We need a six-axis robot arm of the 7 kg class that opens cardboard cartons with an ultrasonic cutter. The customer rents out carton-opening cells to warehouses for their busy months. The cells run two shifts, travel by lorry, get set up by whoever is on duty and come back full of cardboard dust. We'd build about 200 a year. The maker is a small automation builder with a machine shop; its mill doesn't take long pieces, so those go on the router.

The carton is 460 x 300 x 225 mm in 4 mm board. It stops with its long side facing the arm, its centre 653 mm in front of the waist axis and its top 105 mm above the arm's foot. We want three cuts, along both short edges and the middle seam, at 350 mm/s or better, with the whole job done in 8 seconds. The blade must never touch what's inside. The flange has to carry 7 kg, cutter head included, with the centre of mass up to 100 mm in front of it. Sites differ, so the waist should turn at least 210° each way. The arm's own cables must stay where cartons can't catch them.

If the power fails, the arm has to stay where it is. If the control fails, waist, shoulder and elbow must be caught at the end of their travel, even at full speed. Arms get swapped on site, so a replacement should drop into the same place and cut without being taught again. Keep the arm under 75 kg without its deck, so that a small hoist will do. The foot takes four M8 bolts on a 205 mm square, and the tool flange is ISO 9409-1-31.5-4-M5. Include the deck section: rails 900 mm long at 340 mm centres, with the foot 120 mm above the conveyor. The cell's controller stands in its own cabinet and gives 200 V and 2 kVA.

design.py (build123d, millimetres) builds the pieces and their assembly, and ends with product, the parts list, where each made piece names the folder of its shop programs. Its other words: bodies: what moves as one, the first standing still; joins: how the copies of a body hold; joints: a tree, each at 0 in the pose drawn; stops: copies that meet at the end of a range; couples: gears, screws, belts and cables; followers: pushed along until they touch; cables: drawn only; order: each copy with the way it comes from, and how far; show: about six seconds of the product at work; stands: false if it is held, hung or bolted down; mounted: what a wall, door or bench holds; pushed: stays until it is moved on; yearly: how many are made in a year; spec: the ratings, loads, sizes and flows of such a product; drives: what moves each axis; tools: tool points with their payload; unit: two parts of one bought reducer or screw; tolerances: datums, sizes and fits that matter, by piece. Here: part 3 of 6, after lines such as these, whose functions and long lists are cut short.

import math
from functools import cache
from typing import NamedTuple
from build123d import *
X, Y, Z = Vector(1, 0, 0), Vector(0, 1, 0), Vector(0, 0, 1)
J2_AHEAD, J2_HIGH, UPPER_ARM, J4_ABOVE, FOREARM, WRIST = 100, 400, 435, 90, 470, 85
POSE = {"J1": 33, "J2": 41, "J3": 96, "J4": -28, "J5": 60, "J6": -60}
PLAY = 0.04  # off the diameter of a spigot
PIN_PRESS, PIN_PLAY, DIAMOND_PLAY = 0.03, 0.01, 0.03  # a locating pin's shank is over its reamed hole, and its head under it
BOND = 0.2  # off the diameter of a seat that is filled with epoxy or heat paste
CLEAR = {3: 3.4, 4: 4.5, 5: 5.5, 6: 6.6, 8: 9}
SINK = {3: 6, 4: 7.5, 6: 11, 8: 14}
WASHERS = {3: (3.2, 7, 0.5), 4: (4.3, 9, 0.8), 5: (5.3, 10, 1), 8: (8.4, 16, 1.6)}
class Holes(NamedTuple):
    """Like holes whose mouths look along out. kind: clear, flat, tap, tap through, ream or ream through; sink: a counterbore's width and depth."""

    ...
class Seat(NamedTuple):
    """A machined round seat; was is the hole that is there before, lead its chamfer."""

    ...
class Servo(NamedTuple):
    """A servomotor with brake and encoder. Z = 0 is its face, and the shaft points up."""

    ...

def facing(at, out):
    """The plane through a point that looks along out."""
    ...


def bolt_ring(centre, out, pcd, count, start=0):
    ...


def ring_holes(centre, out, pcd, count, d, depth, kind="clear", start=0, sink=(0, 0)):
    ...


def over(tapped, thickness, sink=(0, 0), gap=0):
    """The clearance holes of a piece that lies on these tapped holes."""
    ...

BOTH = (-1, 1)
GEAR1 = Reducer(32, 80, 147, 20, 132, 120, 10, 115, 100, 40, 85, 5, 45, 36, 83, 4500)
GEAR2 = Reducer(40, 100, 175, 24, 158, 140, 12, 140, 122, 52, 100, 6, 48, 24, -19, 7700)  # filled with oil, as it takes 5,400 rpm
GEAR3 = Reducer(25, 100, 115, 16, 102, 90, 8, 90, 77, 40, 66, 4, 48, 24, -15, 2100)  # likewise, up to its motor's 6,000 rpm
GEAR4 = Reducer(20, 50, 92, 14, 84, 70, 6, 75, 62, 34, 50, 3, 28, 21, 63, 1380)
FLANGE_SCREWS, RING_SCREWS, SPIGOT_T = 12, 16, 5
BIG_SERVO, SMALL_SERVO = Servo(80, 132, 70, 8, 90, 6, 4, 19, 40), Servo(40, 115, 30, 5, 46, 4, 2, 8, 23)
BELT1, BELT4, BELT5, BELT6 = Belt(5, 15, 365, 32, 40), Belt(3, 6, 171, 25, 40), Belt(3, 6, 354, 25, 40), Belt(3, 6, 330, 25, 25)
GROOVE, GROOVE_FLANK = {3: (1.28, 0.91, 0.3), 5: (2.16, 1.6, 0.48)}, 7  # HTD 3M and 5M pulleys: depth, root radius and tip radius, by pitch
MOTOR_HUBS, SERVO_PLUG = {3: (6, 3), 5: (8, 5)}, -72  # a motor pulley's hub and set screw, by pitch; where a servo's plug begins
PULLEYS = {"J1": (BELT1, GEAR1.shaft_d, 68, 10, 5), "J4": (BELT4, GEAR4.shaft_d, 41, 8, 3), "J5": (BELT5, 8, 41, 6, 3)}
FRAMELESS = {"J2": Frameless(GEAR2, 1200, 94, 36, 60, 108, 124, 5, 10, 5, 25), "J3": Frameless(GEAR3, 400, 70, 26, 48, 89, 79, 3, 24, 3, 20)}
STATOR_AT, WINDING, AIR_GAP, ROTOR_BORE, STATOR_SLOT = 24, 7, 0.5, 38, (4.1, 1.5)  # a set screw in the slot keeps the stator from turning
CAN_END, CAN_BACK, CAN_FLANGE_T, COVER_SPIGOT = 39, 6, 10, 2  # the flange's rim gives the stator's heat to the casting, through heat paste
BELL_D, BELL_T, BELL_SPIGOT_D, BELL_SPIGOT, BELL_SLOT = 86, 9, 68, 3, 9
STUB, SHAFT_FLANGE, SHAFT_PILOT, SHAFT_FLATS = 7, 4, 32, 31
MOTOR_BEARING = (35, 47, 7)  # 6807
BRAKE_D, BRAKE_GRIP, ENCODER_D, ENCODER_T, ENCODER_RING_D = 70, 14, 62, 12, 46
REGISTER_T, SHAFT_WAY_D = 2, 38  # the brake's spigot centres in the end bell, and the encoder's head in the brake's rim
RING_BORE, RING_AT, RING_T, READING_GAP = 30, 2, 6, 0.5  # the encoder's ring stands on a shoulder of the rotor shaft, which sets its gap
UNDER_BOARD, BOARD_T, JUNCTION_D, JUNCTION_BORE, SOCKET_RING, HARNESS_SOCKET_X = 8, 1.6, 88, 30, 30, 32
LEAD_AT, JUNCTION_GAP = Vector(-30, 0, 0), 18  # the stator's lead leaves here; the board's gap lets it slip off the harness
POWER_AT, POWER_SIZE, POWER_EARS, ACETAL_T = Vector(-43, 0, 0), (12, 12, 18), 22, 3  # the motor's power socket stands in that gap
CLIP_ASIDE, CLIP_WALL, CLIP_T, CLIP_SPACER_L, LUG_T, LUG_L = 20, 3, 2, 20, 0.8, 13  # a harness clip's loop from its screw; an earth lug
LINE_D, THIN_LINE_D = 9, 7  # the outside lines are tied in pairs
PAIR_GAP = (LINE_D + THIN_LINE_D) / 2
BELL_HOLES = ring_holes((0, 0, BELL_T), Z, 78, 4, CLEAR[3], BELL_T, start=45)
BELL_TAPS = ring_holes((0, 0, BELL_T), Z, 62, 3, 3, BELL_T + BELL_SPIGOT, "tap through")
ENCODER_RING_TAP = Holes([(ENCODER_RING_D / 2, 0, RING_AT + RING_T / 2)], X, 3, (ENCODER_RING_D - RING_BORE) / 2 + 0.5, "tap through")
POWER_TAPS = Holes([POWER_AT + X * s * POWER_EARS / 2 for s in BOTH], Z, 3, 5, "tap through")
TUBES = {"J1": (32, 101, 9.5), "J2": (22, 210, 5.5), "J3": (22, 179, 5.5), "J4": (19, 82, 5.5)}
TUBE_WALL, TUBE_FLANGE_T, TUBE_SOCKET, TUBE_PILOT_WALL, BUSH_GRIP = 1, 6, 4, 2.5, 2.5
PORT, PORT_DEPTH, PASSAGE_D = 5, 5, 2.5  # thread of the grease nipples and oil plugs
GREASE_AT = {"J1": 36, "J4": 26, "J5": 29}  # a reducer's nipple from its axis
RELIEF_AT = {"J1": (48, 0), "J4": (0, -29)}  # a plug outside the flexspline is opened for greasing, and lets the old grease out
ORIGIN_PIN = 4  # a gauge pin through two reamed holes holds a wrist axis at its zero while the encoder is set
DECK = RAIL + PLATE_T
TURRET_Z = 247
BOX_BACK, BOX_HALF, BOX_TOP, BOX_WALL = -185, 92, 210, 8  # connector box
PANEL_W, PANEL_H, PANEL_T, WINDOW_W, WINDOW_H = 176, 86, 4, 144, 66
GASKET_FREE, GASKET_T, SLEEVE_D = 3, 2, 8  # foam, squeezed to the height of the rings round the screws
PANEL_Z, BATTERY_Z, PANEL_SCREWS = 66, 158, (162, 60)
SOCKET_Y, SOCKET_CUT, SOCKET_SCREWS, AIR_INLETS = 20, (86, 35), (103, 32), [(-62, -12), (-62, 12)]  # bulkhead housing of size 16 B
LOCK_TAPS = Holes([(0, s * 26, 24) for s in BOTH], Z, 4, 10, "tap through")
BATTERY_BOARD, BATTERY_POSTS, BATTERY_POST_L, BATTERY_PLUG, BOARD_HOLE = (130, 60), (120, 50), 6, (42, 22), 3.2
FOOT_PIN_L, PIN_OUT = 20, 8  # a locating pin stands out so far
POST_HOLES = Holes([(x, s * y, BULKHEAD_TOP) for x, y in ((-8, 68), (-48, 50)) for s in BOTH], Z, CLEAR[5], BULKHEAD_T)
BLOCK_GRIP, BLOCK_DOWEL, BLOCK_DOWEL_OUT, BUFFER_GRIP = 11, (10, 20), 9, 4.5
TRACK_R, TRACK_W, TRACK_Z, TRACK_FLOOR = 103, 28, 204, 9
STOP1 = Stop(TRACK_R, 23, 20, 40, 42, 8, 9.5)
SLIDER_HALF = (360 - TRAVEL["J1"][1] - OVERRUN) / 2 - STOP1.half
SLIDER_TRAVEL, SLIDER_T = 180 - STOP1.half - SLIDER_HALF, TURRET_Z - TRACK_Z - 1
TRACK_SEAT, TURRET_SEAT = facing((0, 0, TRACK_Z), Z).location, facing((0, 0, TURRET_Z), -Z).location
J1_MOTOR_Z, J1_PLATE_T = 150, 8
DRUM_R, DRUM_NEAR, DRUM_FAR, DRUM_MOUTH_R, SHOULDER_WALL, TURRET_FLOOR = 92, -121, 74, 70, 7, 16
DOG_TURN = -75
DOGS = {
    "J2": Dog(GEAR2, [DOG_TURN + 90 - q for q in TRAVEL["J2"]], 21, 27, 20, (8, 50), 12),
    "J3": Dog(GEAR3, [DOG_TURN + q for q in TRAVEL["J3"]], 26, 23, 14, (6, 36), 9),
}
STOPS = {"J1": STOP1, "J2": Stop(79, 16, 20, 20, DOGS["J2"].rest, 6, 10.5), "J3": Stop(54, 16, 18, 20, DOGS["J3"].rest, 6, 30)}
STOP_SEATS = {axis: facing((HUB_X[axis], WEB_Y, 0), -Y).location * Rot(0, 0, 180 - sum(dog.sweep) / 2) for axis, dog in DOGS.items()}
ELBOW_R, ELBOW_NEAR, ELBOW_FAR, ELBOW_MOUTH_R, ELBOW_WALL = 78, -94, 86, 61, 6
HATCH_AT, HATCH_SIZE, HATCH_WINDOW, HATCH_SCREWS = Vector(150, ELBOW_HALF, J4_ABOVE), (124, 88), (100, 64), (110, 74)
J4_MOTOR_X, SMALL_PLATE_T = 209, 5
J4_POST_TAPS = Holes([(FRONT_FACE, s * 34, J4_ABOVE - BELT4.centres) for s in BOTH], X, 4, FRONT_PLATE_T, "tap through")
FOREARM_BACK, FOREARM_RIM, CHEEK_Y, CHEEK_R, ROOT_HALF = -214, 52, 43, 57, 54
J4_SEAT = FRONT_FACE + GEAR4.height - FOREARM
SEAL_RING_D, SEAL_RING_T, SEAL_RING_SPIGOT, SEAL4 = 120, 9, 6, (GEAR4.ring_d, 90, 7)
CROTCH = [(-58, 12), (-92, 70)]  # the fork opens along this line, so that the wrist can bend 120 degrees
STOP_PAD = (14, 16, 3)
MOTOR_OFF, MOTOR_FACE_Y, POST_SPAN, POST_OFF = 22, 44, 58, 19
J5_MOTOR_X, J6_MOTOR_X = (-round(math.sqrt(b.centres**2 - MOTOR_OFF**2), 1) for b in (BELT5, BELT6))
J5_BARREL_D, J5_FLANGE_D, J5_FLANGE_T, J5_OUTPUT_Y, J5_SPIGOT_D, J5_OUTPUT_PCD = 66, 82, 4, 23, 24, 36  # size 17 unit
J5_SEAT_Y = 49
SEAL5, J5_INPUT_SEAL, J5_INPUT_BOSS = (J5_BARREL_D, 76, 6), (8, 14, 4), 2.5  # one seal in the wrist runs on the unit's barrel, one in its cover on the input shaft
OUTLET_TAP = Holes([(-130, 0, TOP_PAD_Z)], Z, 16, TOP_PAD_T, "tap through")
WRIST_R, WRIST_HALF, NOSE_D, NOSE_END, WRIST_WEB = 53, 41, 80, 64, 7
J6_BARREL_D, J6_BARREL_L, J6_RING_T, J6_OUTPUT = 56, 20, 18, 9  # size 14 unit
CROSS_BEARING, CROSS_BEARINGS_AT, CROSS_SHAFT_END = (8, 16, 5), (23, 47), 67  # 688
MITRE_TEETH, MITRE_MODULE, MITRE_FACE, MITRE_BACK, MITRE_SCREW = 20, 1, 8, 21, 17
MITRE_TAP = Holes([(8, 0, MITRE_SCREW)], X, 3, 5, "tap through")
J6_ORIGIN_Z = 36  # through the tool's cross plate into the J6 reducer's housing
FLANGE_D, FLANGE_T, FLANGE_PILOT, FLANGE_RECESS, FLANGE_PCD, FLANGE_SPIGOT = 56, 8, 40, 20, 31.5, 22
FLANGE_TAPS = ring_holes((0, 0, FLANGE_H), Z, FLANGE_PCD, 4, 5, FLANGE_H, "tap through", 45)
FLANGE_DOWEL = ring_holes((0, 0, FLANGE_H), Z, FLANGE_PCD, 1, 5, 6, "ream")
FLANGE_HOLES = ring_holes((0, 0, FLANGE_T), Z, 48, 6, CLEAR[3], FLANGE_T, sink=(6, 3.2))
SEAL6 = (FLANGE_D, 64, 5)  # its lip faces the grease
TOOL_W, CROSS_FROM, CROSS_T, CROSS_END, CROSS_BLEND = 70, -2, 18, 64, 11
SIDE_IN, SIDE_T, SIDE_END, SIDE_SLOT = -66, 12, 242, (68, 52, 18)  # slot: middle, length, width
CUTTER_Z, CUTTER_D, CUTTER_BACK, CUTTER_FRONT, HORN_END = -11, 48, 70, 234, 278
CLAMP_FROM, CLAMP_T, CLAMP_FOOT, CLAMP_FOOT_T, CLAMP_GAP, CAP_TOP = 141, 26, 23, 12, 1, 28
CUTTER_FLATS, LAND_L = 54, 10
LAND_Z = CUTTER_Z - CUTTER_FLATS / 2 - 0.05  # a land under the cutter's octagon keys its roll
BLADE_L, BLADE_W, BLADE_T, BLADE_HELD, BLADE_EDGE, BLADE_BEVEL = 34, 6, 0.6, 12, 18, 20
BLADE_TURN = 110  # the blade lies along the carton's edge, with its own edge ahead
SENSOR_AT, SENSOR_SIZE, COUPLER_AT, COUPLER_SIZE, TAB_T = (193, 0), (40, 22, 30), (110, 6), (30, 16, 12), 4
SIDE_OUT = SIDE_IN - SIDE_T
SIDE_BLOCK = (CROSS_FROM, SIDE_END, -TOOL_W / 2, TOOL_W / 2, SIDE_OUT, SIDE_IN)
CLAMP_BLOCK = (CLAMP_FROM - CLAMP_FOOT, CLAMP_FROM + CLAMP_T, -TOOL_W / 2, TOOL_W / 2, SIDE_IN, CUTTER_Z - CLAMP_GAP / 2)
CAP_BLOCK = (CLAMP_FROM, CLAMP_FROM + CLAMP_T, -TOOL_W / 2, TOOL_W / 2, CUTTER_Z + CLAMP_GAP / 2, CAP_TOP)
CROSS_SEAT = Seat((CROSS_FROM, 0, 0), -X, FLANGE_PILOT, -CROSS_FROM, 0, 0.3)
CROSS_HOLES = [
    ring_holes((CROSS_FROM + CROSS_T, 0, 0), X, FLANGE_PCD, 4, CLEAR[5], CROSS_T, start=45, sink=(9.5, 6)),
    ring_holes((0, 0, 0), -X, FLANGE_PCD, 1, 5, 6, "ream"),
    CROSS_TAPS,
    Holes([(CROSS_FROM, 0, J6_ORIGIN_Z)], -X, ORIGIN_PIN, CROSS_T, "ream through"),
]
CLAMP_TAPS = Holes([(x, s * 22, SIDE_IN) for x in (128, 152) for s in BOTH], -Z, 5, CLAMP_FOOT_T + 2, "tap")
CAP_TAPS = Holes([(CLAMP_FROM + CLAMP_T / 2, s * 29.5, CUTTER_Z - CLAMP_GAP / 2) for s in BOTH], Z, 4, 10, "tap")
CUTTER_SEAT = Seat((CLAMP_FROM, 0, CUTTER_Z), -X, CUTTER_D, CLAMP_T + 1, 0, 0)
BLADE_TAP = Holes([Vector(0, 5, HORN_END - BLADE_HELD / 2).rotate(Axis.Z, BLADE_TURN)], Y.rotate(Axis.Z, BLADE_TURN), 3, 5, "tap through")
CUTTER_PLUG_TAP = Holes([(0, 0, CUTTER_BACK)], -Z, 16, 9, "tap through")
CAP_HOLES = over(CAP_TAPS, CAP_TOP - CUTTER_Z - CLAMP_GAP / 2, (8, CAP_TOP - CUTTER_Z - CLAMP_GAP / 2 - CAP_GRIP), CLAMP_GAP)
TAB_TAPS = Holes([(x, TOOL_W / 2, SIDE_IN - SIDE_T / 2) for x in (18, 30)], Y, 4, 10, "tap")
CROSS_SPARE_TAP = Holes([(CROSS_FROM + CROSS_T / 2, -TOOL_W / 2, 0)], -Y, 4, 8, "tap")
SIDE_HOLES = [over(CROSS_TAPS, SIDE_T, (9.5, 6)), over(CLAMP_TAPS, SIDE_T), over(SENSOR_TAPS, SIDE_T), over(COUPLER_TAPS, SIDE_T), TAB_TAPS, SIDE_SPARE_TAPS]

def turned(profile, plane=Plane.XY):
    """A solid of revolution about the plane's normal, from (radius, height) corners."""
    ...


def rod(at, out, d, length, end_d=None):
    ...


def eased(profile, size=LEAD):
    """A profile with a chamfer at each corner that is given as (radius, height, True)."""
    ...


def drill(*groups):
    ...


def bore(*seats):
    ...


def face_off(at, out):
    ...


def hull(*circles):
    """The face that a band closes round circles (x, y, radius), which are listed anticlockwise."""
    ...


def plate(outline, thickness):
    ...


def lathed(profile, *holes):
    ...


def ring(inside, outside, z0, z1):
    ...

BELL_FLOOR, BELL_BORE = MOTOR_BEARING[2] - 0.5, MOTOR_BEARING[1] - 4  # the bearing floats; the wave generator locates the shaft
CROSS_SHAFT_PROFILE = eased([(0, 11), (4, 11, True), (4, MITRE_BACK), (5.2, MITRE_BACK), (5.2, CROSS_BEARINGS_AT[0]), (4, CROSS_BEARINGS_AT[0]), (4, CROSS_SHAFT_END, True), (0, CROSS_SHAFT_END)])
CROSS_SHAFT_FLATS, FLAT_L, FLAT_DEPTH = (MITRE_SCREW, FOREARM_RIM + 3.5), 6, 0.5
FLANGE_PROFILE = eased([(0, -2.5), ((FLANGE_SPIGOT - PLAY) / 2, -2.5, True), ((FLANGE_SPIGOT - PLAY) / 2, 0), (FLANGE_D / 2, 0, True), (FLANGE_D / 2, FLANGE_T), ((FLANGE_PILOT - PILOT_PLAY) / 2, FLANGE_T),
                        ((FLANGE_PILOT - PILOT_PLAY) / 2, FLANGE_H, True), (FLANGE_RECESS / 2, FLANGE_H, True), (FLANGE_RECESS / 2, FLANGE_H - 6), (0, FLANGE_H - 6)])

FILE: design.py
def with_flats(shaft, d, spans, angles=(0,)):
    """Flats for set screws, each span from one height to another."""
    with BuildPart() as piece:
        add(shaft)
        for z0, z1 in spans:
            with Locations([Rot(0, 0, a) * Pos(d / 2 - FLAT_DEPTH, 0, (z0 + z1) / 2) for a in angles]):
                Box(2, d, abs(z1 - z0), align=(Align.MIN, Align.CENTER, Align.CENTER), mode=Mode.SUBTRACT)
    return piece.part


def make_cross_shaft():
    return with_flats(lathed(CROSS_SHAFT_PROFILE), CROSS_BEARING[0], [(z - FLAT_L / 2, z + FLAT_L / 2) for z in CROSS_SHAFT_FLATS])


def make_tool_flange():
    return lathed(FLANGE_PROFILE, FLANGE_TAPS, FLANGE_DOWEL, FLANGE_HOLES)


def tube_flange_profile(axis):
    d, _, pilot_l = TUBES[axis]
    r, socket, mouth, pilot, neck = d / 2, d / 2 + 0.05, d / 2 - TUBE_WALL, (d - PLAY) / 2 + TUBE_PILOT_WALL, TUBE_FLANGE_T + BUSH_GRIP
    return eased([(socket, -pilot_l, True), (pilot, -pilot_l, True), (pilot, 0), (r + 10.5, 0, True), (r + 10.5, TUBE_FLANGE_T, True), (r, TUBE_FLANGE_T), (r, neck), (mouth, neck), (mouth, TUBE_SOCKET), (socket, TUBE_SOCKET)])


def tube_flange_holes(axis):
    return ring_holes((0, 0, TUBE_FLANGE_T), Z, TUBES[axis][0] + 13, 2, CLEAR[3], TUBE_FLANGE_T)


def make_large_tube_flange():
    return lathed(tube_flange_profile("J1"), tube_flange_holes("J1"))


def make_tube_flange():
    return lathed(tube_flange_profile("J2"), tube_flange_holes("J2"))


def make_small_tube_flange():
    return lathed(tube_flange_profile("J4"), tube_flange_holes("J4"))


def cable_tube(axis):
    d, length, _ = TUBES[axis]
    return lathed(ring(d - 2 * TUBE_WALL, d, TUBE_SOCKET - length, TUBE_SOCKET))


def make_j1_cable_tube():
    return cable_tube("J1")


def make_j2_cable_tube():
    return cable_tube("J2")


def make_j3_cable_tube():
    return cable_tube("J3")


def make_j4_cable_tube():
    return cable_tube("J4")


# ================================================================ Stops
def sector(inner, outer, half):
    """A piece of a ring that lies evenly about X."""
    with BuildSketch() as outline:
        with BuildLine():
            arcs = [CenterArc((0, 0), r, -half, 2 * half) for r in (inner, outer)]
            for end in (0, 1):
                Line(arcs[0] @ end, arcs[1] @ end)
        make_face()
    return outline.face()


def bow(stop, inner, outer, half):
    """A piece of a ring whose ends, at plus and minus half, lie flat against this stop's buffers."""
    with BuildSketch() as outline:
        add(sector(inner, outer, half + stop.lean))
        with Locations([Rot(0, 0, s * (half + stop.lean)) * Pos(stop.radius, 0) for s in BOTH]):
            Rectangle(2 * stop.width, stop.buffer_l, mode=Mode.SUBTRACT)
    return outline.face()


def slider_outline():
    return bow(STOP1, TRACK_R - TRACK_W / 2 + 0.5, TRACK_R + TRACK_W / 2 - 0.5, SLIDER_HALF)


def dog_outline(axis):
    dog = DOGS[axis]
    return bow(STOPS[axis], dog.unit.ring_d / 2 + 0.5, dog.unit.flange_d / 2 - 0.5, dog.half)


def dog_holes(axis):
    dog = DOGS[axis]
    return [dog.screw_holes, dog.dowel_hole((0, 0, dog.height), Z, dog.height, 0)]


def block_outline(stop):
    return bow(stop, stop.radius - stop.width / 2, stop.radius + stop.width / 2 + 0.5, stop.half - 2 * stop.lean)


def drilled_plate(outline, *holes):
    with BuildPart() as piece:
        extrude(outline, holes[0].depth, dir=Z)
        drill(*holes)
    return piece.part


def stop_block(stop):
    return drilled_plate(block_outline(stop), stop.screw_holes, stop.dowel_hole, *stop.buffer_taps)


def make_j1_stop_slider():
    return plate(slider_outline(), SLIDER_T)


def make_j2_stop_dog():
    return drilled_plate(dog_outline("J2"), *dog_holes("J2"))


def make_j3_stop_dog():
    return drilled_plate(dog_outline("J3"), *dog_holes("J3"))


def make_j1_stop_block():
    return stop_block(STOPS["J1"])


def make_j2_stop_block():
    return stop_block(STOPS["J2"])


def make_j3_stop_block():
    return stop_block(STOPS["J3"])


# ================================================================ Belt drives
def groove_side(belt, teeth, offset=0):
    """One side of the groove that opens along X, or a line beside it: the root's middle, both ends of the flank, and the middle and end of the tip's round."""
    (depth, root_r, tip_r), tip, flank = GROOVE[belt.pitch], belt.tip(teeth), X.rotate(Axis.Z, GROOVE_FLANK)
    root, inward = X * (tip - depth + root_r), Z.cross(flank)
    foot = root + inward * (root_r + tip_r)
    crest = foot + flank * (math.sqrt((tip - tip_r) ** 2 - foot.dot(inward) ** 2) - foot.dot(flank))
    rays = (-inward, (crest.normalized() - inward).normalized(), crest.normalized())
    return [root - X * (root_r - offset), root + inward * (root_r - offset), *(crest + ray * (tip_r + offset) for ray in rays)]


def toothed(belt, teeth):
    """The section of a pulley through its teeth."""
    side = groove_side(belt, teeth)
    p = [Vector(q.X, -q.Y) for q in side[:0:-1]] + side
    p += [(X * belt.tip(teeth)).rotate(Axis.Z, 180 / teeth), p[0].rotate(Axis.Z, 360 / teeth)]
    tooth = [Edge.make_three_point_arc(*p[k : k + 3]) for k in (0, 3, 6, 8)] + [Edge.make_line(*p[k : k + 2]) for k in (2, 5)]
    return Face(Wire([edge.rotate(Axis.Z, k * 360 / teeth) for k in range(teeth) for edge in tooth]))


def cut_teeth(belt, teeth, start, length):
    with BuildSketch(Plane.XY.offset(start)) as gaps:
        Circle(belt.tip(teeth) + 1)
        add(toothed(belt, teeth), mode=Mode.SUBTRACT)
    extrude(gaps.sketch, length, dir=Z, mode=Mode.SUBTRACT)


def pulley_profile(axis):
    belt, hole, collar_d, collar, _ = PULLEYS[axis]
    tip, end = belt.tip(belt.driven), collar + belt.width + 1.5
    return eased([(hole / 2, 0, True), (collar_d / 2, 0, True), (collar_d / 2, collar), (tip, collar), (tip, end), (hole / 2, end, True)], 0.3)


def pulley_taps(axis):
    _, hole, collar_d, collar, screw = PULLEYS[axis]
    return [Holes([way * collar_d / 2 + Z * collar / 2], way, screw, (collar_d - hole) / 2 + 1, "tap through", (screw + 0.4, 9) if hole < 10 else (0, 0)) for way in (X, Y)]


def reducer_pulley(axis):
    belt, _, _, collar, _ = PULLEYS[axis]
    with BuildPart() as pulley:
        add(lathed(pulley_profile(axis), *pulley_taps(axis)))
        cut_teeth(belt, belt.driven, collar, belt.width + 2)
    return pulley.part


def make_j1_pulley():
    return reducer_pulley("J1")


def make_j4_pulley():
    return reducer_pulley("J4")


def make_j5_pulley():
    return reducer_pulley("J5")


def motor_holes(servo):
    """The through holes of a servo's flange."""
    return Holes(bolt_ring((0, 0, -servo.flange_t), Z, servo.pcd, servo.screws, 45), -Z, CLEAR[servo.screw], servo.flange_t)


class MotorPlate(NamedTuple):
    """Its origin is the motor's axis, and X points to the driven pulley; slots let it slide along X to tension the belt."""

    servo: Servo
    thickness: float
    corners: list
    slots: list
    screw: int
    turn: float = 0

    @property
    def holes(self):
        return ring_holes((0, 0, self.thickness), Z, self.servo.pcd, self.servo.screws, self.servo.screw, self.thickness, "tap through", 45 + self.turn)

    @property
    def seat(self):
        return Seat((0, 0, self.thickness), Z, self.servo.pilot, self.thickness + 1, 0, 0.3)

    def outline(self):
        with BuildSketch() as outline:
            Polygon(*self.corners, align=None)
            fillet(outline.vertices(), 5.5)
        return outline.face()

    def slot_faces(self):
        return [hull(*((x + s * SLOT_TRAVEL / 2, y, CLEAR[self.screw] / 2) for s in BOTH)) for x, y in self.slots]


SLOT_TRAVEL = 3
J1_PLATE = MotorPlate(BIG_SERVO, J1_PLATE_T, [(-42, -43), (20, -48), (80, -79), (96, -79), (96, -52), (66, -24), (66, 24), (96, 52), (96, 79), (80, 79), (20, 48), (-42, 43)], [(x + BELT1.centres, y) for x, y, _ in POST_HOLES.at], 5)
J4_PLATE = MotorPlate(SMALL_SERVO, SMALL_PLATE_T, [(-21, -23), (-9, -41), (9, -41), (21, -23), (21, 23), (9, 41), (-9, 41), (-21, 23)], [(0, y) for _, y, _ in J4_POST_TAPS.at], 4, 90)
WRIST_PLATE = MotorPlate(SMALL_SERVO, SMALL_PLATE_T, [(-35, -21), (35, -21), (35, 24), (-35, 24)], [(s * POST_SPAN / 2, POST_OFF) for s in BOTH], 4)


def motor_plate(sizes):
    with BuildPart() as piece:
        with BuildSketch():
            add(sizes.outline())
            add(sizes.slot_faces(), mode=Mode.SUBTRACT)
        extrude(amount=sizes.thickness)
        bore(sizes.seat)
        drill(sizes.holes)
    return piece.part


def make_j1_motor_plate():
    return motor_plate(J1_PLATE)


def make_j4_motor_plate():
    return motor_plate(J4_PLATE)


def make_wrist_motor_plate():
    return motor_plate(WRIST_PLATE)


# ================================================================ Tool
def block(x0, x1, y0, y1, z0, z1):
    return Solid.make_box(x1 - x0, y1 - y0, z1 - z0, Plane((x0, y0, z0)))


def cross_plate_outline():
    """Its near edge; a heel blends it into the side plate."""
    front, heel = CROSS_FROM + CROSS_T, SIDE_IN + 1.5
    toe = front + CROSS_BLEND + 1
    with BuildSketch(Plane.XZ.offset(TOOL_W / 2)) as outline:
        Polygon((CROSS_FROM, SIDE_IN), (toe, SIDE_IN), (toe, heel), (front, heel), (front, CROSS_END), (CROSS_FROM, CROSS_END), align=None)
        fillet(outline.vertices().sort_by_distance((front, heel))[0], CROSS_BLEND)
    return outline.sketch.face()

def make_tool_cross_plate():
    with BuildPart() as cross:
        extrude(cross_plate_outline(), TOOL_W, dir=Y)
        bore(CROSS_SEAT)
        drill(*CROSS_HOLES, CROSS_SPARE_TAP)
    return cross.part


def side_slot():
    middle, length, width = SIDE_SLOT
    return Pos(0, 0, SIDE_OUT) * hull(*((middle + s * (length - width) / 2, 0, width / 2) for s in BOTH))


def make_tool_side_plate():
    with BuildPart() as side:
        add(block(*SIDE_BLOCK))
        extrude(side_slot(), SIDE_T, dir=Z, mode=Mode.SUBTRACT)
        drill(*SIDE_HOLES)
    return side.part


def make_cutter_clamp():
    with BuildPart() as clamp:
        add(block(*CLAMP_BLOCK))
        for x, z in ((CLAMP_FROM - LAND_L, SIDE_IN + CLAMP_FOOT_T), (CLAMP_FROM, LAND_Z)):
            add(block(CLAMP_FROM - CLAMP_FOOT, x, -TOOL_W / 2, TOOL_W / 2, z, CUTTER_Z), mode=Mode.SUBTRACT)
        bore(CUTTER_SEAT)
        drill(CLAMP_TAPS, CAP_TAPS)
    return clamp.part


def make_clamp_cap():
    with BuildPart() as cap:
        add(block(*CAP_BLOCK))
        bore(CUTTER_SEAT)
        drill(CAP_HOLES)
    return cap.part


BLADE_CORNERS = [(0, -BLADE_W / 2), (BLADE_L, -BLADE_W / 2), (BLADE_L - BLADE_EDGE, BLADE_W / 2), (0, BLADE_W / 2)]


def make_blade():
    tip, heel = Vector(BLADE_CORNERS[1]), Vector(BLADE_CORNERS[2])
    with BuildPart() as blade:
        with BuildSketch():
            Polygon(*BLADE_CORNERS, align=None)
        extrude(amount=BLADE_T)
        face_off(tip, Z.rotate(Axis((0, 0, 0), heel - tip), BLADE_BEVEL))
    return blade.part


def make_guard_tab():
    with BuildSketch() as outline:
        Polygon((CROSS_FROM, SIDE_IN), (CROSS_FROM, SIDE_OUT - 2), (16, SIDE_OUT - 42), (42, SIDE_OUT - 36), (36, SIDE_OUT - 2), (36, SIDE_IN), align=None)
        fillet(outline.vertices(), 1.5)
        with Locations([(x, z) for x, _, z in TAB_TAPS.at]):
            Circle(CLEAR[4] / 2, mode=Mode.SUBTRACT)
    return plate(outline.sketch, TAB_T)


# ================================================================ Bought parts
HEADS = {3: (5.5, 2.5, 5.7, 2), 4: (7, 3, 7.6, 2.5), 5: (8.5, 4, 9.5, 3), 6: (10, 5, 10.5, 4), 8: (13, 6, 14, 5)}  # cap head, its key, button head, its key


@cache
def make_screw(standard, d, length):
    cap_d, cap_key, button_d, button_key = HEADS[d]
    shank = [(0, -length), (0.38 * d, -length), (d / 2, 0.12 * d - length), (d / 2, 0)]
    head, key = {
        "ISO4762": ([(cap_d / 2, 0), (cap_d / 2, 0.9 * d), (0.45 * cap_d, d), (0, d)], cap_key),
        "ISO7380": ([(button_d / 2, 0), (button_d / 2, 0.08 * d), (0.45 * button_d, 0.22 * d), (0.2 * button_d + 0.1, 0.55 * d), (0, 0.55 * d)], button_key),
        "ISO4026": ([(0, 0)], d / 2),
    }[standard]
    with BuildPart() as screw:
        add(turned(shank + head))
        with BuildSketch(Plane.XY.offset(head[-1][1])):
            RegularPolygon(key / 2, 6, major_radius=False)
        extrude(amount=-0.4 * d, mode=Mode.SUBTRACT)
    return screw.part


def make_washer(d):
    return lathed(ring(*WASHERS[d][:2], 0, WASHERS[d][2]))


def make_nut(d, across_flats, height, collar=0):
    with BuildPart() as nut:
        with BuildSketch():
            RegularPolygon(across_flats / 2, 6, major_radius=False)
        extrude(amount=height)
        if collar:
            add(rod((0, 0, height), Z, across_flats - 0.4, collar, across_flats - 1.4))
        add(rod((0, 0, 0), Z, d, height + collar), mode=Mode.SUBTRACT)
    return nut.part


def make_sleeve(length):
    return lathed(ring(4.3, SLEEVE_D, 0, length))


def make_earth_lug():
    """Its wire leaves along X."""
    with BuildPart() as lug:
        extrude(hull((0, 0, 3.6), (LUG_L - 5, 0, 1.5)), LUG_T, dir=Z)
        add(rod((LUG_L, 0, 2), -X, 3.6, 6))
        drill(Holes([(0, 0, LUG_T)], Z, 4.3, LUG_T))
    return lug.part


def make_dowel(d, length):
    return lathed(eased([(0, 0), (d / 2, 0, True), (d / 2, length, True), (0, length)]))


def make_locating_pin(d, length, head_l, play=PIN_PLAY):
    """It stands on its head, which slips into its hole; the shank is pressed in."""
    head, shank = (d - play) / 2, (d + PIN_PRESS) / 2
    return lathed(eased([(0, 0), (head, 0, True), (head, head_l), (shank, head_l), (shank, length, True), (0, length)]))


def make_diamond_pin(d, length, head_l=PIN_OUT):
    """Its head bears on two lands, along Y, and is relieved along X, where it takes up 0.06 each way."""
    with BuildPart() as pin:
        add(make_locating_pin(d, length, head_l, DIAMOND_PLAY))
        with BuildSketch():
            Circle(d)
            Polygon((0.4 * d, 0), (0, 0.7 * d), (-0.4 * d, 0), (0, -0.7 * d), align=None, mode=Mode.SUBTRACT)
        extrude(amount=head_l, mode=Mode.SUBTRACT)
    return pin.part


def make_bearing(inside, outside, width):
    """Inner ring, and outer ring with its balls and seals."""
    split, middle, groove = inside / 2 + (outside - inside) * 0.16, width / 2, width / 8
    race = [(split, 0), (split, middle - groove), (split - groove, middle), (split, middle + groove), (split, width)]
    return lathed([(inside / 2, width), (inside / 2, 0), *race]), lathed([(outside / 2, 0), (outside / 2, width), *((r + 0.05, z) for r, z in race[::-1])])


def make_oil_seal(shaft, outside, width):
    """Free sizes: the lip closes 0.6 on the shaft, and the rubber rim is 0.3 over its bore."""
    lip, rim = (shaft - 0.6) / 2, (outside + 0.3) / 2
    return lathed([(lip + 1, 0), (rim, 0), (rim, width), (rim - 1.2, width), (rim - 1.2, 1.5), (lip + 2, 1.5), (lip + 1.5, 0.8 * width), (lip, 0.7 * width), (lip, 0.55 * width)])


def make_tube_bush(d):
    """Covers a tube's edge; the tube's end is Z = 0."""
    hole = (d + 0.1) / 2
    return lathed(eased([(hole, 0.3 - BUSH_GRIP), (d / 2 + 1.5, 0.3 - BUSH_GRIP), (d / 2 + 1.5, 1.5, True), (d / 2 - TUBE_WALL, 1.5, True), (d / 2 - TUBE_WALL, 0), (hole, 0)], 0.9))


def make_spacer(length, stud):
    with BuildPart() as spacer:
        with BuildSketch():
            RegularPolygon(2.75, 6, major_radius=False, rotation=30)
        extrude(amount=length)
        add(rod((0, 0, 0), -Z, 3, stud))
        drill(spacer_tap(length))
    return spacer.part


def spacer_tap(length):
    return Holes([(0, 0, length)], Z, 3, min(length - 0.8, 7), "tap through")


def reducer_taps(unit, axis):
    """Tapped holes of the flexspline's side and of the circular spline's side; the last of the side that carries the cable tube takes grease or oil."""
    inner, top = ring_holes((0, 0, unit.height), Z, unit.ring_pcd, RING_SCREWS, unit.screw, 2 * unit.screw + 3, "tap through"), unit.height + SPIGOT_T
    if axis in FRAMELESS:
        oil = ring_holes((0, 0, top), Z, unit.spigot_d - 11, 2, PORT, 11, "tap through", 90)
        return [from_behind(FRAMELESS[axis].cover_taps, unit)], [inner, ring_holes((0, 0, top), Z, TUBES[axis][0] + 13, 2, 3, 5, "tap through"), oil]
    grease = Holes([(0, GREASE_AT[axis], -unit.pilot_t)], -Z, PORT, PORT_DEPTH, "tap through")
    return [ring_holes((0, 0, -unit.pilot_t), -Z, TUBES[axis][0] + 13, 2, 3, 5, "tap through"), relief_port(unit, axis), grease], [inner]


def relief_port(unit, axis):
    return Holes([(*RELIEF_AT[axis], -unit.pilot_t)], -Z, PORT, unit.pilot_t + 1, "tap through")


def from_behind(holes, unit):
    """Holes of a frameless motor, in its reducer's coordinates."""
    return holes._replace(at=[Vector(p.X, -p.Y, -unit.pilot_t - p.Z) for p in holes.at], out=-holes.out)


def passage(port, end):
    """The way of the grease, from the foot of a nipple's thread to this place."""
    start = Vector(port.at[0]) - port.out * (port.depth - 1)
    return Solid.make_cylinder(PASSAGE_D / 2, (Vector(end) - start).length, Plane(start, z_dir=Vector(end) - start))


def make_hollow_reducer(unit, axis):
    """Flexspline with flange and outer race; circular spline with inner race; wave generator with its hollow shaft."""
    race, middle, hat, shaft, tube = unit.ring_d / 2, unit.flange_t / 2 + 1, unit.size * 1.27, unit.shaft_d / 2, unit.bore / 2
    top, teeth, cover, pilot = unit.height + SPIGOT_T, unit.height - 6, -unit.pilot_t, TUBES[axis][0] / 2 + TUBE_PILOT_WALL
    flex_taps, ring_taps = reducer_taps(unit, axis)
    flange_holes = [ring_holes((0, 0, unit.flange_t), Z, unit.flange_pcd, FLANGE_SCREWS, CLEAR[unit.screw], unit.flange_t)]
    cam = [(shaft, teeth - 11), (hat - 1.05, teeth - 11), (hat - 1.05, teeth), (shaft, teeth)]
    if motor := FRAMELESS.get(axis):
        spigot, rim, end = (motor.stator_d - PLAY) / 2, motor.flange_d / 2, unit.shaft_end
        back = [(shaft + 0.05, 0), (shaft + 0.05, cover), (spigot - 2.5, cover), (spigot - 2.5, cover - COVER_SPIGOT), (spigot, cover - COVER_SPIGOT), (spigot, cover)]
        front = [(pilot, top), (pilot, teeth + 5), (shaft + 0.05, teeth + 5)]
        flange_holes += [DOGS[axis].dowel_hole((0, 0, unit.flange_t), Z, unit.flange_t)]
        generator = lathed([(SHAFT_PILOT / 2, end), (rim, end), (rim, cover - 1), (shaft, cover - 1), *cam, (shaft, teeth + 4.9), (tube, teeth + 4.9), (tube, end + 3), (SHAFT_PILOT / 2, end + 3)], from_behind(motor.shaft_taps, unit))
    else:
        back = [(shaft + 3, 0), (shaft + 3, 7), (shaft + 0.05, 7), (shaft + 0.05, 0), (pilot, 0), (pilot, cover)]
        front = [(shaft + 0.05, top)]
        generator = with_flats(lathed([(tube, 0.1), (shaft, 0.1), *cam, (shaft, unit.shaft_end), (tube, unit.shaft_end)]), unit.shaft_d, [(top + 6, unit.shaft_end)], (0, 90))
    flexspline = lathed(eased([*back, ((unit.pilot_d - PLAY) / 2, cover, True), ((unit.pilot_d - PLAY) / 2, 0), (unit.flange_d / 2, 0), (unit.flange_d / 2, unit.flange_t, True), (race + 0.05, unit.flange_t),
                               (race + 0.05, middle + 2.05), (race + 2.1, middle), (race + 0.05, middle - 2.05), (race + 0.05, 1), (hat, 1), (hat, teeth), (hat - 1, teeth), (hat - 1, 0)]), *flange_holes, *flex_taps)
    circular = lathed(eased([(hat + 1, 2), (race, 2), (race, middle - 2), (race + 2, middle), (race, middle + 2), (race, unit.height, True), ((unit.spigot_d - PLAY) / 2, unit.height), ((unit.spigot_d - PLAY) / 2, top, True),
                             *front, (shaft + 0.05, teeth + 0.1), (hat + 0.05, teeth + 0.1), (hat + 0.05, teeth - 12), (hat + 1, teeth - 12)]), *ring_taps)
    return flexspline if motor else flexspline.cut(passage(flex_taps[-1], (0, hat - 5, 2))), circular, generator


J5_OUTPUT_Z = J5_SEAT_Y - J5_OUTPUT_Y
J5_OUTPUT_TAPS = ring_holes((0, 0, J5_OUTPUT_Z), Z, J5_OUTPUT_PCD, 8, 4, 7, "tap through", 22.5)
J5_PORT = Holes([(GREASE_AT["J5"], 0, -J5_FLANGE_T)], -Z, PORT, PORT_DEPTH, "tap through")
J5_RELIEF = Holes([(-GREASE_AT["J5"], 0, -J5_FLANGE_T)], -Z, PORT, PORT_DEPTH + 2, "tap through")  # opened for greasing: the old grease leaves from the bearing
J6_OUTPUT_TAPS = ring_holes((0, 0, J6_OUTPUT), Z, 48, 6, 3, 6.5, "tap through")


def cup_parts(cup_r, mouth, floor, output, shaft_end, taps, flat_l, angles):
    """Flexspline cup with its output, and the wave generator on its 8 mm shaft."""
    flexspline = lathed([(0, floor + 4), (4.05, floor + 4), (4.05, floor), (cup_r - 0.8, floor), (cup_r - 0.8, mouth), (cup_r, mouth), (cup_r, floor), *output], taps)
    generator = lathed([(0, shaft_end), (4, shaft_end), (4, mouth), (cup_r - 0.85, mouth), (cup_r - 0.85, mouth + 6), (4, mouth + 6), (4, floor + 3.9), (0, floor + 3.9)])
    return flexspline, with_flats(generator, 8, [(shaft_end, shaft_end + flat_l)], angles)


def make_j5_reducer():
    barrel, spigot = (J5_BARREL_D - PLAY) / 2, (J5_SPIGOT_D - PLAY) / 2
    seal_r, seal_floor = J5_INPUT_SEAL[1] / 2, J5_INPUT_SEAL[2] - J5_INPUT_BOSS
    cover = [(4.05, seal_floor), (seal_r, seal_floor), (seal_r, -J5_INPUT_BOSS, True), (seal_r + 3, -J5_INPUT_BOSS), (seal_r + 3, 0), (23, 0), (23, -J5_FLANGE_T)]
    housing = lathed(eased([*cover, (J5_FLANGE_D / 2, -J5_FLANGE_T), (J5_FLANGE_D / 2, 0), (barrel, 0), (barrel, 25, True), (25.05, 25), (25.05, 22.05), (27.1, 20), (25.05, 17.95),
                            (25.05, 15), (21.65, 15), (21.65, 5), (4.05, 5)]), ring_holes((0, 0, -J5_FLANGE_T), -Z, 74, 8, CLEAR[3], J5_FLANGE_T, start=22.5), J5_PORT, J5_RELIEF)
    output = [(25, 16), (25, 18), (27, 20), (25, 22), (25, J5_OUTPUT_Z), (spigot, J5_OUTPUT_Z), (spigot, J5_OUTPUT_Z + 4), (0, J5_OUTPUT_Z + 4)]
    return housing.cut(passage(J5_PORT, (17, 0, 6.5)), passage(J5_RELIEF, (-23.5, 0, 16))), *cup_parts(21.6, 5.1, 16, output, J5_SEAT_Y - CROSS_SHAFT_END, J5_OUTPUT_TAPS, 14, (0, 90))


def make_j6_reducer():
    barrel, race = (J6_BARREL_D - PLAY) / 2, FLANGE_D / 2
    housing = lathed(eased([(4.05, -J6_BARREL_L), (barrel, -J6_BARREL_L, True), (barrel, 0), (NOSE_D / 2, 0), (NOSE_D / 2, J6_RING_T, True), (SEAL6[1] / 2, J6_RING_T), (SEAL6[1] / 2, J6_OUTPUT + 1), (race + 0.05, J6_OUTPUT + 1),
                            (race + 0.05, 7.55), (race + 2.1, 5.5), (race + 0.05, 3.45), (race + 0.05, 1.5), (17.85, 1.5), (17.85, -14), (4.05, -14)]),
                     ring_holes((0, 0, J6_RING_T), Z, 72, 8, CLEAR[3], J6_RING_T, start=22.5, sink=(6, 4)), Holes([(J6_ORIGIN_Z, 0, J6_RING_T)], Z, ORIGIN_PIN, 6, "ream"))
    output = [(race, 2), (race, 3.5), (race + 2, 5.5), (race, 7.5), (race, J6_OUTPUT), (FLANGE_SPIGOT / 2, J6_OUTPUT), (FLANGE_SPIGOT / 2, J6_OUTPUT - 2.7), (0, J6_OUTPUT - 2.7)]
    return housing, *cup_parts(17.8, -13.9, 0, [(17.8, 2), *output], 11 - NOSE_END, J6_OUTPUT_TAPS, 10, (0,))


def make_servo(servo):
    """Case with stator, brake, encoder cap and socket; rotor with shaft."""
    half, gap, r = servo.side / 2, servo.side * 0.27, servo.shaft_d / 2
    z0, z1 = -0.5 * servo.length, -0.16 * servo.length
    with BuildPart() as case:
        for start, end, corner in ((0, 0.08, 0.1), (0.08, 0.58, 0.3), (0.58, 0.82, 0.22), (0.82, 1, 0.4)):
            with BuildSketch(Plane.XY.offset(-start * servo.length)) as section:
                Rectangle(servo.side, servo.side)
                chamfer(section.vertices(), corner * half)
            extrude(amount=(start - end) * servo.length)
        add(rod((0, 0, 0), Z, servo.pilot - PLAY, 2.5))
        add(block(-half - 11, -half, -8, 8, SERVO_PLUG - 16, SERVO_PLUG))
        add(turned([(0, z0 - 12.1), (r + 0.05, z0 - 12.1), (r + 0.05, z0 - 0.1), (gap + 0.4, z0 - 0.1), (gap + 0.4, z1 + 0.1), (r + 0.05, z1 + 0.1), (r + 0.05, 3), (0, 3)]), mode=Mode.SUBTRACT)
        relief = servo.pcd / math.sqrt(8) - HEADS[servo.screw][0] / 2 - 1
        add([block(relief, half, relief, half, -servo.length, -servo.flange_t).rotate(Axis.Z, k * 360 / servo.screws) for k in range(servo.screws)], mode=Mode.SUBTRACT)
        drill(motor_holes(servo))
    rotor = lathed([(0, z0 - 12), (r, z0 - 12), (r, z0), (gap, z0), (gap, z1), (r, z1), (r, servo.shaft_l), (0, servo.shaft_l)])
    return case.part, with_flats(rotor, servo.shaft_d, [(6, servo.shaft_l)])


def motor_pulley_tap(belt, servo):
    hub, screw = MOTOR_HUBS[belt.pitch]
    return Holes([(servo.shaft_d, 0, hub / 2 + 0.5)], X, screw, servo.shaft_d / 2 + 1, "tap through")


def make_motor_pulley(belt, servo):
    hub, tip, r = MOTOR_HUBS[belt.pitch][0], belt.tip(belt.driver), servo.shaft_d / 2
    z0, z1 = hub + 1, hub + belt.width + 2
    with BuildPart() as pulley:
        add(lathed([(r, 0), (r + 1.2, 0), (r + 1.2, 0.6), (2 * r, 0.6), (2 * r, hub), (tip + 2.4, hub), (tip + 2.4, z0), (tip, z0), (tip, z1), (tip + 2.4, z1), (tip + 2.4, z1 + 1), (r, z1 + 1)], motor_pulley_tap(belt, servo)))
        cut_teeth(belt, belt.driver, z0, z1 - z0)
    return pulley.part


def make_belt(belt, motor):
    """The belt's back, round the driven pulley at the origin and the motor's; its teeth are left out."""
    with BuildSketch() as band:
        for grow, mode in ((0.3 * belt.pitch + 0.3, Mode.ADD), (0.01, Mode.SUBTRACT)):
            add(hull((0, 0, belt.tip(belt.driven) + grow), (*motor, belt.tip(belt.driver) + grow)), mode=mode)
    return plate(band.sketch, belt.width)


def make_stator(motor):
    z0, z1, r0, r1, (slot, deep) = STATOR_AT, STATOR_AT + motor.stack, motor.rotor_d / 2 + AIR_GAP, (motor.stator_d - BOND) / 2, STATOR_SLOT
    with BuildPart() as stator:
        add(lathed([(r0, z0), (r0 + 1, z0), (r0 + 1, z0 - WINDING), (r1 - 3, z0 - WINDING), (r1 - 3, z0), (r1, z0), (r1, z1), (r1 - 3, z1), (r1 - 3, z1 + WINDING), (r0 + 1, z1 + WINDING), (r0 + 1, z1), (r0, z1)]))
        add(block(-slot / 2, slot / 2, motor.stator_d / 2 - deep, r1, z0, z1), mode=Mode.SUBTRACT)
    return stator.part


def make_rotor(motor):
    return lathed(ring(ROTOR_BORE, motor.rotor_d, STATOR_AT, STATOR_AT + motor.stack))


def on_the_flats(profile):
    """A disc whose bore has the two flats of the rotor shaft."""
    low, high = min(z for _, z in profile), max(z for _, z in profile)
    with BuildPart() as disc:
        add(turned(profile))
        add([block((SHAFT_FLATS + PLAY) / 2, MOTOR_BEARING[0] / 2 + 0.5, -8.5, 8.5, low, high).rotate(Axis.Z, angle) for angle in (0, 180)])
    return disc.part


def brake_taps(motor):
    return ring_holes((0, 0, motor.brake_t), Z, ENCODER_D - 7, 2, 3, 6, "tap through", 90)


def make_brake(motor):
    """Magnet, with its spigot and the rim for the encoder, and friction disc; the stronger brake's two discs are drawn as one."""
    bore_r, hub_r, shaft_r, top, disc_top = BELL_BORE / 2, BELL_BORE / 2 - 1, MOTOR_BEARING[0] / 2, motor.brake_t, motor.brake_t - 14
    spigot, rim = (BELL_BORE - PLAY) / 2, top + REGISTER_T
    screw_holes = Holes([(p.X, p.Y, rim) for p in BELL_TAPS.at], Z, CLEAR[3], rim, "clear", (SINK[3], rim - BRAKE_GRIP))
    with BuildPart() as magnet:
        add(lathed(eased([(SHAFT_WAY_D / 2, -REGISTER_T), (spigot, -REGISTER_T, True), (spigot, 0), (BRAKE_D / 2, 0), (BRAKE_D / 2, rim), (ENCODER_D / 2, rim, True), (ENCODER_D / 2, top),
                          (bore_r, top), (bore_r, disc_top + 0.1), (27.5, disc_top + 0.1), (27.5, 2.9), (SHAFT_WAY_D / 2, 2.9)], 0.3), brake_taps(motor), screw_holes))
        add(block(-BRAKE_D / 2 - 1, LEAD_AT.X, -BELL_SLOT / 2, BELL_SLOT / 2, 0, rim), mode=Mode.SUBTRACT)
    return magnet.part, on_the_flats([(shaft_r, 3), (27, 3), (27, disc_top), (hub_r, disc_top), (hub_r, disc_top + 9), (shaft_r, disc_top + 9)])


def make_encoder():
    """Reading head, with a hole for the key of the ring's set screw; ring."""
    room, screw_holes = ENCODER_RING_D / 2 + 1, Holes([(p.X, p.Y, ENCODER_T) for p in brake_taps(FRAMELESS["J2"]).at], Z, CLEAR[3], ENCODER_T)
    key_hole = Holes([(ENCODER_D / 2, *ENCODER_RING_TAP.at[0][1:])], X, 6, 9)
    pilot, reader = (ENCODER_D - PLAY) / 2, RING_AT + RING_T + READING_GAP
    head = lathed(eased([(room, 0), (pilot, 0, True), (pilot, ENCODER_T), (SHAFT_WAY_D / 2, ENCODER_T), (SHAFT_WAY_D / 2, reader), (room, reader)], 0.3), screw_holes, key_hole)
    return head, lathed(eased([(RING_BORE / 2, RING_AT, True), *ring(RING_BORE, ENCODER_RING_D, RING_AT, RING_AT + RING_T)[1:]], 0.3), ENCODER_RING_TAP)


def make_power_connector():
    """The socket under its bracket, with two tapped ears; the harness's plug in it."""
    width, depth, length = POWER_SIZE
    nose = cased(POWER_AT - Z * 4, (width - 3, depth - 3, 8), 1)
    with BuildPart() as socket:
        add(cased(POWER_AT - Z * length / 2, POWER_SIZE, 1.5))
        add(cased(POWER_AT - Z * POWER_TAPS.depth / 2, (POWER_EARS + 7, 8, POWER_TAPS.depth), 3, POWER_TAPS))
        add(nose, mode=Mode.SUBTRACT)
    return socket.part, nose.fuse(cased(POWER_AT + Z * 6, (width, depth, 12), 1.5))


def make_mitre_gear():
    """Its cone's apex is the origin. The teeth are those of the spur gear on the back cone, drawn toward the apex."""
    pitch_r, lean = MITRE_TEETH * MITRE_MODULE / 2, math.sqrt(0.5)
    virtual, pressure = pitch_r / lean, math.radians(20)
    flank = []
    for height in (-1.25, -0.7, 0, 0.5, 1):
        rho = virtual + height * MITRE_MODULE
        roll = math.acos(min(virtual * math.cos(pressure) / rho, 1))
        half = (math.pi * MITRE_MODULE / 4 - 0.035) / virtual + math.tan(pressure) - pressure - math.tan(roll) + roll
        flank.append((rho * lean / (2 * pitch_r - rho * lean), half / lean))
    tooth = [(s, -a) for s, a in flank] + flank[::-1]
    rays = [Vector(s, 0, 1).rotate(Axis.Z, math.degrees(a) + k * 360 / MITRE_TEETH) for k in range(MITRE_TEETH) for s, a in tooth]
    with BuildPart() as gear:
        add(Solid.make_loft([Wire.make_polygon([ray * z for ray in rays]) for z in (6, 12)], ruled=True))
        add(turned([(0, MITRE_FACE), (6, MITRE_FACE), (7.8, 6.2), (11.2, 8.8), (8.5, 11.5), (0, 11.5)]), mode=Mode.INTERSECT)
        add(rod((0, 0, 11.5), Z, 16, MITRE_BACK - 11.5))
        add(rod((0, 0, 0), Z, 8, 30), mode=Mode.SUBTRACT)
        drill(MITRE_TAP)
    return gear.part


def make_fitting(thread, reach, across_flats, profile, hole):
    """A part that screws into a wall: thread below Z = 0, then a hexagon and a round top."""
    with BuildPart() as fitting:
        with BuildSketch():
            RegularPolygon(across_flats / 2, 6, major_radius=False)
        extrude(amount=4)
        add(turned([(0, -reach), (thread / 2, -reach), (thread / 2, 4), *profile, (0, profile[-1][1])]))
        if hole:
            add(rod((0, 0, -reach), Z, hole, 60), mode=Mode.SUBTRACT)
    return fitting.part


def make_grease_nipple():
    return make_fitting(PORT, PORT_DEPTH - 0.5, 7, [(2, 4.5), (2, 6.5), (3.25, 8), (3.25, 9.5), (2, 11)], 1.5)


def make_signal_socket():
    """Its contacts end high in the hollow barrel, which leaves the wires room to turn."""
    return make_fitting(16, 6, 18, [(7, 4), (7, 14)], 0).cut(rod((0, 0, 2), -Z, 13, 8))


def make_air_nipple():
    with BuildPart() as nipple:
        add(make_fitting(6, 5, 10, [(4, 4), (4, 6)], 0))
        add(rod((0, 0, -5), -Z, 2.8, 6))
        drill(Holes([(0, 0, 6)], Z, 1.8, 17, "clear", (5, 5)))
    return nipple.part


def make_conduit_elbow():
    with BuildPart() as fitting:
        add(make_fitting(16, 8, 22, [(12, 4), (12, 26), (9, 30)], 0))
        add(rod((0, 0, 17), -Y, 23, 28))
        add([rod((0, 0, -8), Z, 11, 30), rod((0, 0, 17), -Y, 13, 28)], mode=Mode.SUBTRACT)
    return fitting.part


def make_dust_cap():
    return lathed([(10.6, -3.5), (11.6, -3.5), (12.5, 10), (16, 13), (16, 17), (13, 20), (0, 21), (0, 10), (6.7, 10), (6.7, 0), (10.6, 0)])


def make_stop_pad():
    return cased((0, 0, STOP_PAD[2] / 2), STOP_PAD, 1)


def make_stop_buffer(stop):
    """It stands on the block's end, and its screw lies deep in it."""
    screw_hole = Holes([(0, 0, stop.buffer_l)], Z, CLEAR[4], stop.buffer_l, "clear", (SINK[4], stop.buffer_l - BUFFER_GRIP))
    return cased((0, 0, stop.buffer_l / 2), (stop.height - 1, stop.width, stop.buffer_l), 1, screw_hole)


def make_cable_tie():
    """Round a pair of outside lines; the thicker runs along Z."""
    with BuildPart() as tie:
        with BuildSketch():
            add(hull((0, 0, LINE_D / 2 + 1.3), (PAIR_GAP, 0, THIN_LINE_D / 2 + 1.3)))
            with Locations((-LINE_D / 2 - 3, 0)):
                Rectangle(5, 6)
            add(hull((0, 0, LINE_D / 2), (PAIR_GAP, 0, THIN_LINE_D / 2)), mode=Mode.SUBTRACT)
        extrude(amount=2.4, both=True)
    return tie.part


def make_harness_clip(d):
    """A cushioned P-clip; its screw is at the origin, and the harness runs along X."""
    with BuildPart() as clip:
        with BuildSketch(Plane.YZ):
            with Locations((CLIP_ASIDE, d / 2 + CLIP_WALL)):
                Circle(d / 2 + CLIP_WALL)
                Circle(d / 2, mode=Mode.SUBTRACT)
            with Locations((7, CLIP_T / 2)):
                Rectangle(24, CLIP_T)
        extrude(amount=6, both=True)
        drill(Holes([(0, 0, CLIP_T)], Z, CLEAR[4], CLIP_T))
    return clip.part


def make_base_socket():
    with BuildPart() as socket:
        for size, z0, z1 in (((SOCKET_CUT[0] - 1, SOCKET_CUT[1] - 1), -10, 0), ((SOCKET_SCREWS[0] + 10, SOCKET_SCREWS[1] + 12), 0, 4), (SOCKET_CUT, 4, 24)):
            with BuildSketch(Plane.XY.offset(z0)):
                RectangleRounded(*size, 4)
            extrude(amount=z1 - z0)
        with GridLocations(*SOCKET_SCREWS, 2, 2):
            Cylinder(CLEAR[4] / 2, 10, mode=Mode.SUBTRACT)
        add(cased((0, 0, 19), (12, 63, LOCK_TAPS.depth), 4, LOCK_TAPS))
    return socket.part


def make_cutter():
    """Ultrasonic head: converter housing, clamping barrel, and a slit horn. Z runs along the tool."""
    with BuildPart() as cutter:
        with BuildSketch(Plane.XY.offset(CUTTER_BACK)):
            RegularPolygon(CUTTER_FLATS / 2, 8, major_radius=False, rotation=22.5)
        extrude(amount=CLAMP_FROM - CUTTER_BACK)
        add(turned(eased([(0, CLAMP_FROM), (CUTTER_D / 2, CLAMP_FROM), (CUTTER_D / 2, CUTTER_FRONT, True), (7, CUTTER_FRONT), (7, CUTTER_FRONT + 18), (5, CUTTER_FRONT + 26), (5, HORN_END, True), (0, HORN_END)], 1)))
        add(block(-BLADE_W / 2, BLADE_W / 2, -BLADE_T / 2, BLADE_T / 2, HORN_END - BLADE_HELD, HORN_END).rotate(Axis.Z, BLADE_TURN), mode=Mode.SUBTRACT)
        add(rod((26, 0, 122), X, 10, 14))  # breather
        add([turned(ring(d - 1.5, 2 * d, z, z + 1)) for d, z in ((CUTTER_FLATS, CUTTER_BACK + 30), (CUTTER_D, CUTTER_FRONT - 13))], mode=Mode.SUBTRACT)  # seams of its end caps
        drill(BLADE_TAP, CUTTER_PLUG_TAP, *(Holes([way * CUTTER_D / 2 + Z * (CUTTER_FRONT - 6)], way, 4, 3) for way in (X.rotate(Axis.Z, a) for a in (20, 110, 200, 290))))
    return cutter.part


def make_cutter_plug():
    with BuildPart() as plug:
        add(turned(eased([(0, -8), (8, -8), (8, 0), (13, 0), (13, 32, True), (0, 32)], 3)))
        add(rod((0, 0, 22), -X, 17, 30))
    return plug.part


def cased(centre, size, corner, *holes):
    with BuildPart() as case:
        with Locations(centre):
            Box(*size)
        fillet(case.edges().filter_by(Axis.Z), corner)
        drill(*holes)
    return case.part


def make_base_plug():
    with BuildPart() as hood:
        add(cased((0, 0, 49), (SOCKET_CUT[0] + 8, SOCKET_CUT[1] + 8, 50), 7))
        add(rod((SOCKET_CUT[0] / 2, 0, 52), X, 26, 26))
        add(cased((0, 0, 26), (12, 63, 4), 4, over(LOCK_TAPS, 4)))
    return hood.part


# ================================================================ Places
BASE = Pos(0, 0, DECK) * Rot(0, 0, -90)


def chain(j1, j2, j3, j4=0, j5=0, j6=0):
    """The frames of the six links at these angles."""
    shoulder = BASE * Rot(0, 0, j1)
    arm = shoulder * Pos(J2_AHEAD, 0, J2_HIGH) * Rot(0, j2 - 90, 0)
    elbow = arm * Pos(UPPER_ARM, 0, 0) * Rot(0, j3, 0)
    fork = elbow * Pos(FOREARM, 0, J4_ABOVE) * Rot(j4, 0, 0)
    hand = fork * Rot(0, j5, 0)
    return shoulder, arm, elbow, fork, hand, hand * Pos(WRIST, 0, 0) * Rot(j6, 0, 0)


SHOULDER, ARM, ELBOW, FORK, HAND, TOOL = chain(*POSE.values())
LINKS = {"base": BASE, "shoulder": SHOULDER, "upper arm": ARM, "elbow": ELBOW, "forearm": FORK, "wrist": HAND, "tool": TOOL}
FLIP = Rot(180, 0, 0)


def on(frame, at, out):
    return frame * facing(at, out).location


def up(z):
    return Pos(0, 0, z)


def point(frame, *at):
    return (frame * Pos(Vector(*at))).position


def way(frame, direction):
    return point(frame, direction) - frame.position


PANEL, BATTERY_DOOR = (BASE * Plane((BOX_BACK - GASKET_T, 0, z), x_dir=-Y, z_dir=-X).location for z in (PANEL_Z, BATTERY_Z))
SOCKET = PANEL * Pos(SOCKET_Y, 0, PANEL_T)
BATTERIES = BATTERY_DOOR * FLIP * up(BATTERY_POST_L)
# Each reducer's flange and its inner ring
FLANGE1, RING1 = (on(link, (0, 0, TURRET_Z), -Z) for link in (SHOULDER, BASE))
FLANGE2, RING2 = on(SHOULDER, (J2_AHEAD, DRUM_FAR, J2_HIGH), Y), on(ARM, (0, DRUM_FAR, 0), Y)
FLANGE3, RING3 = on(ELBOW, (0, ELBOW_FAR, 0), Y), on(ARM, (UPPER_ARM, ELBOW_FAR, 0), Y)
FLANGE4, RING4 = on(FORK, (J4_SEAT, 0, 0), -X), on(ELBOW, (FOREARM + J4_SEAT, 0, J4_ABOVE), -X)
FLANGE5, RING5 = (on(link, (0, J5_SEAT_Y, 0), -Y) for link in (FORK, HAND))
FLANGE6, RING6 = on(HAND, (NOSE_END, 0, 0), X), on(TOOL, (NOSE_END - WRIST, 0, 0), X)
MOTOR1 = BASE * Pos(-BELT1.centres, 0, J1_MOTOR_Z)
# The J2 and J3 motors, their end bells and encoders, and the tops of their junction boards
MOTORS = {"J2": FLANGE2 * FLIP * up(GEAR2.pilot_t) * Rot(0, 0, 180), "J3": FLANGE3 * FLIP * up(GEAR3.pilot_t)}
BELLS = {axis: MOTORS[axis] * up(motor.length) for axis, motor in FRAMELESS.items()}
ENCODERS = {axis: BELLS[axis] * up(BELL_T + motor.brake_t) for axis, motor in FRAMELESS.items()}
BOARDS = {axis: BELLS[axis] * up(BELL_T + motor.spacer_l + BOARD_T) for axis, motor in FRAMELESS.items()}

HOUSED_IN = {"J2": "shoulder", "J3": "elbow"}
MOTOR4_PLATE = on(ELBOW, (J4_MOTOR_X, 0, J4_ABOVE - BELT4.centres), X)
MOTOR4 = MOTOR4_PLATE * Rot(0, 0, J4_PLATE.turn)
MOTOR5, MOTOR6 = on(FORK, (J5_MOTOR_X, MOTOR_FACE_Y, -MOTOR_OFF), Y), on(FORK, (J6_MOTOR_X, -MOTOR_FACE_Y, MOTOR_OFF), -Y)
PULLEY1, PULLEY4, PULLEY5 = RING1 * up(56), RING4 * up(47), on(FORK, (0, FOREARM_RIM + 0.5, 0), Y)
PINION1, PINION4 = MOTOR1 * up(BIG_SERVO.shaft_l) * FLIP, MOTOR4 * up(SMALL_SERVO.shaft_l) * FLIP
PINION5, PINION6 = (motor * up(FOREARM_RIM - MOTOR_FACE_Y) for motor in (MOTOR5, MOTOR6))
TRUNNION, J6_GEAR = on(HAND, (0, 0, 0), -Y), on(HAND, (0, 0, 0), X)
CROSS_SHAFT = TRUNNION * Rot(0, 0, 180 / MITRE_TEETH)
TUBE1, TUBE4 = FLANGE1 * FLIP * up(GEAR1.pilot_t), FLANGE4 * FLIP * up(GEAR4.pilot_t)
TUBE2, TUBE3 = RING2 * up(GEAR2.height + SPIGOT_T), RING3 * up(GEAR3.height + SPIGOT_T)
CUTTER = on(TOOL, (0, 0, CUTTER_Z), X)
BLADE = TOOL * Pos(HORN_END - BLADE_HELD, 0, CUTTER_Z) * Rot(90 + BLADE_TURN, 0, 0) * up(-BLADE_T / 2)
OUTLET, SEAL_RING, HATCH = on(FORK, OUTLET_TAP.at[0], Z), on(FORK, (FOREARM_BACK - SEAL_RING_T, 0, 0), X), on(ELBOW, HATCH_AT, Y)
DOG_SEATS = {axis: flange * up(dog.unit.flange_t) * Rot(0, 0, DOG_TURN) for (axis, dog), flange in zip(DOGS.items(), (FLANGE2, FLANGE3))}
# Stop blocks: axis, link and place
BLOCKS = {"Base stop": ("J1", "base", BASE * TRACK_SEAT), "Turret stop": ("J1", "shoulder", SHOULDER * TURRET_SEAT), **{f"{axis} stop": (axis, "upper arm", ARM * seat) for axis, seat in STOP_SEATS.items()}}
BUFFERS = {name: [place * Plane(tap.at[0], x_dir=Z, z_dir=tap.out).location for tap in STOPS[axis].buffer_taps] for name, (axis, _, place) in BLOCKS.items()}
# Pads in the fork, where the wrist's nose lands
CROTCH_FROM, CROTCH_WAY = Vector(CROTCH[0]), (Vector(CROTCH[1]) - Vector(CROTCH[0])).normalized()
STOP_PADS = [side * Pos(CROTCH_FROM.X, 0, CROTCH_FROM.Y) * Rot(0, CROTCH_WAY.get_angle(-X), 0) * Pos(-15, 0, 0) for side in (FORK, FORK * FLIP)]
# The harness leaves the J2 and J3 motors along X of these frames, through a clip that stands on the board's first spacer
POST_R = math.hypot(BELL_HOLES.at[0].X, BELL_HOLES.at[0].Y)
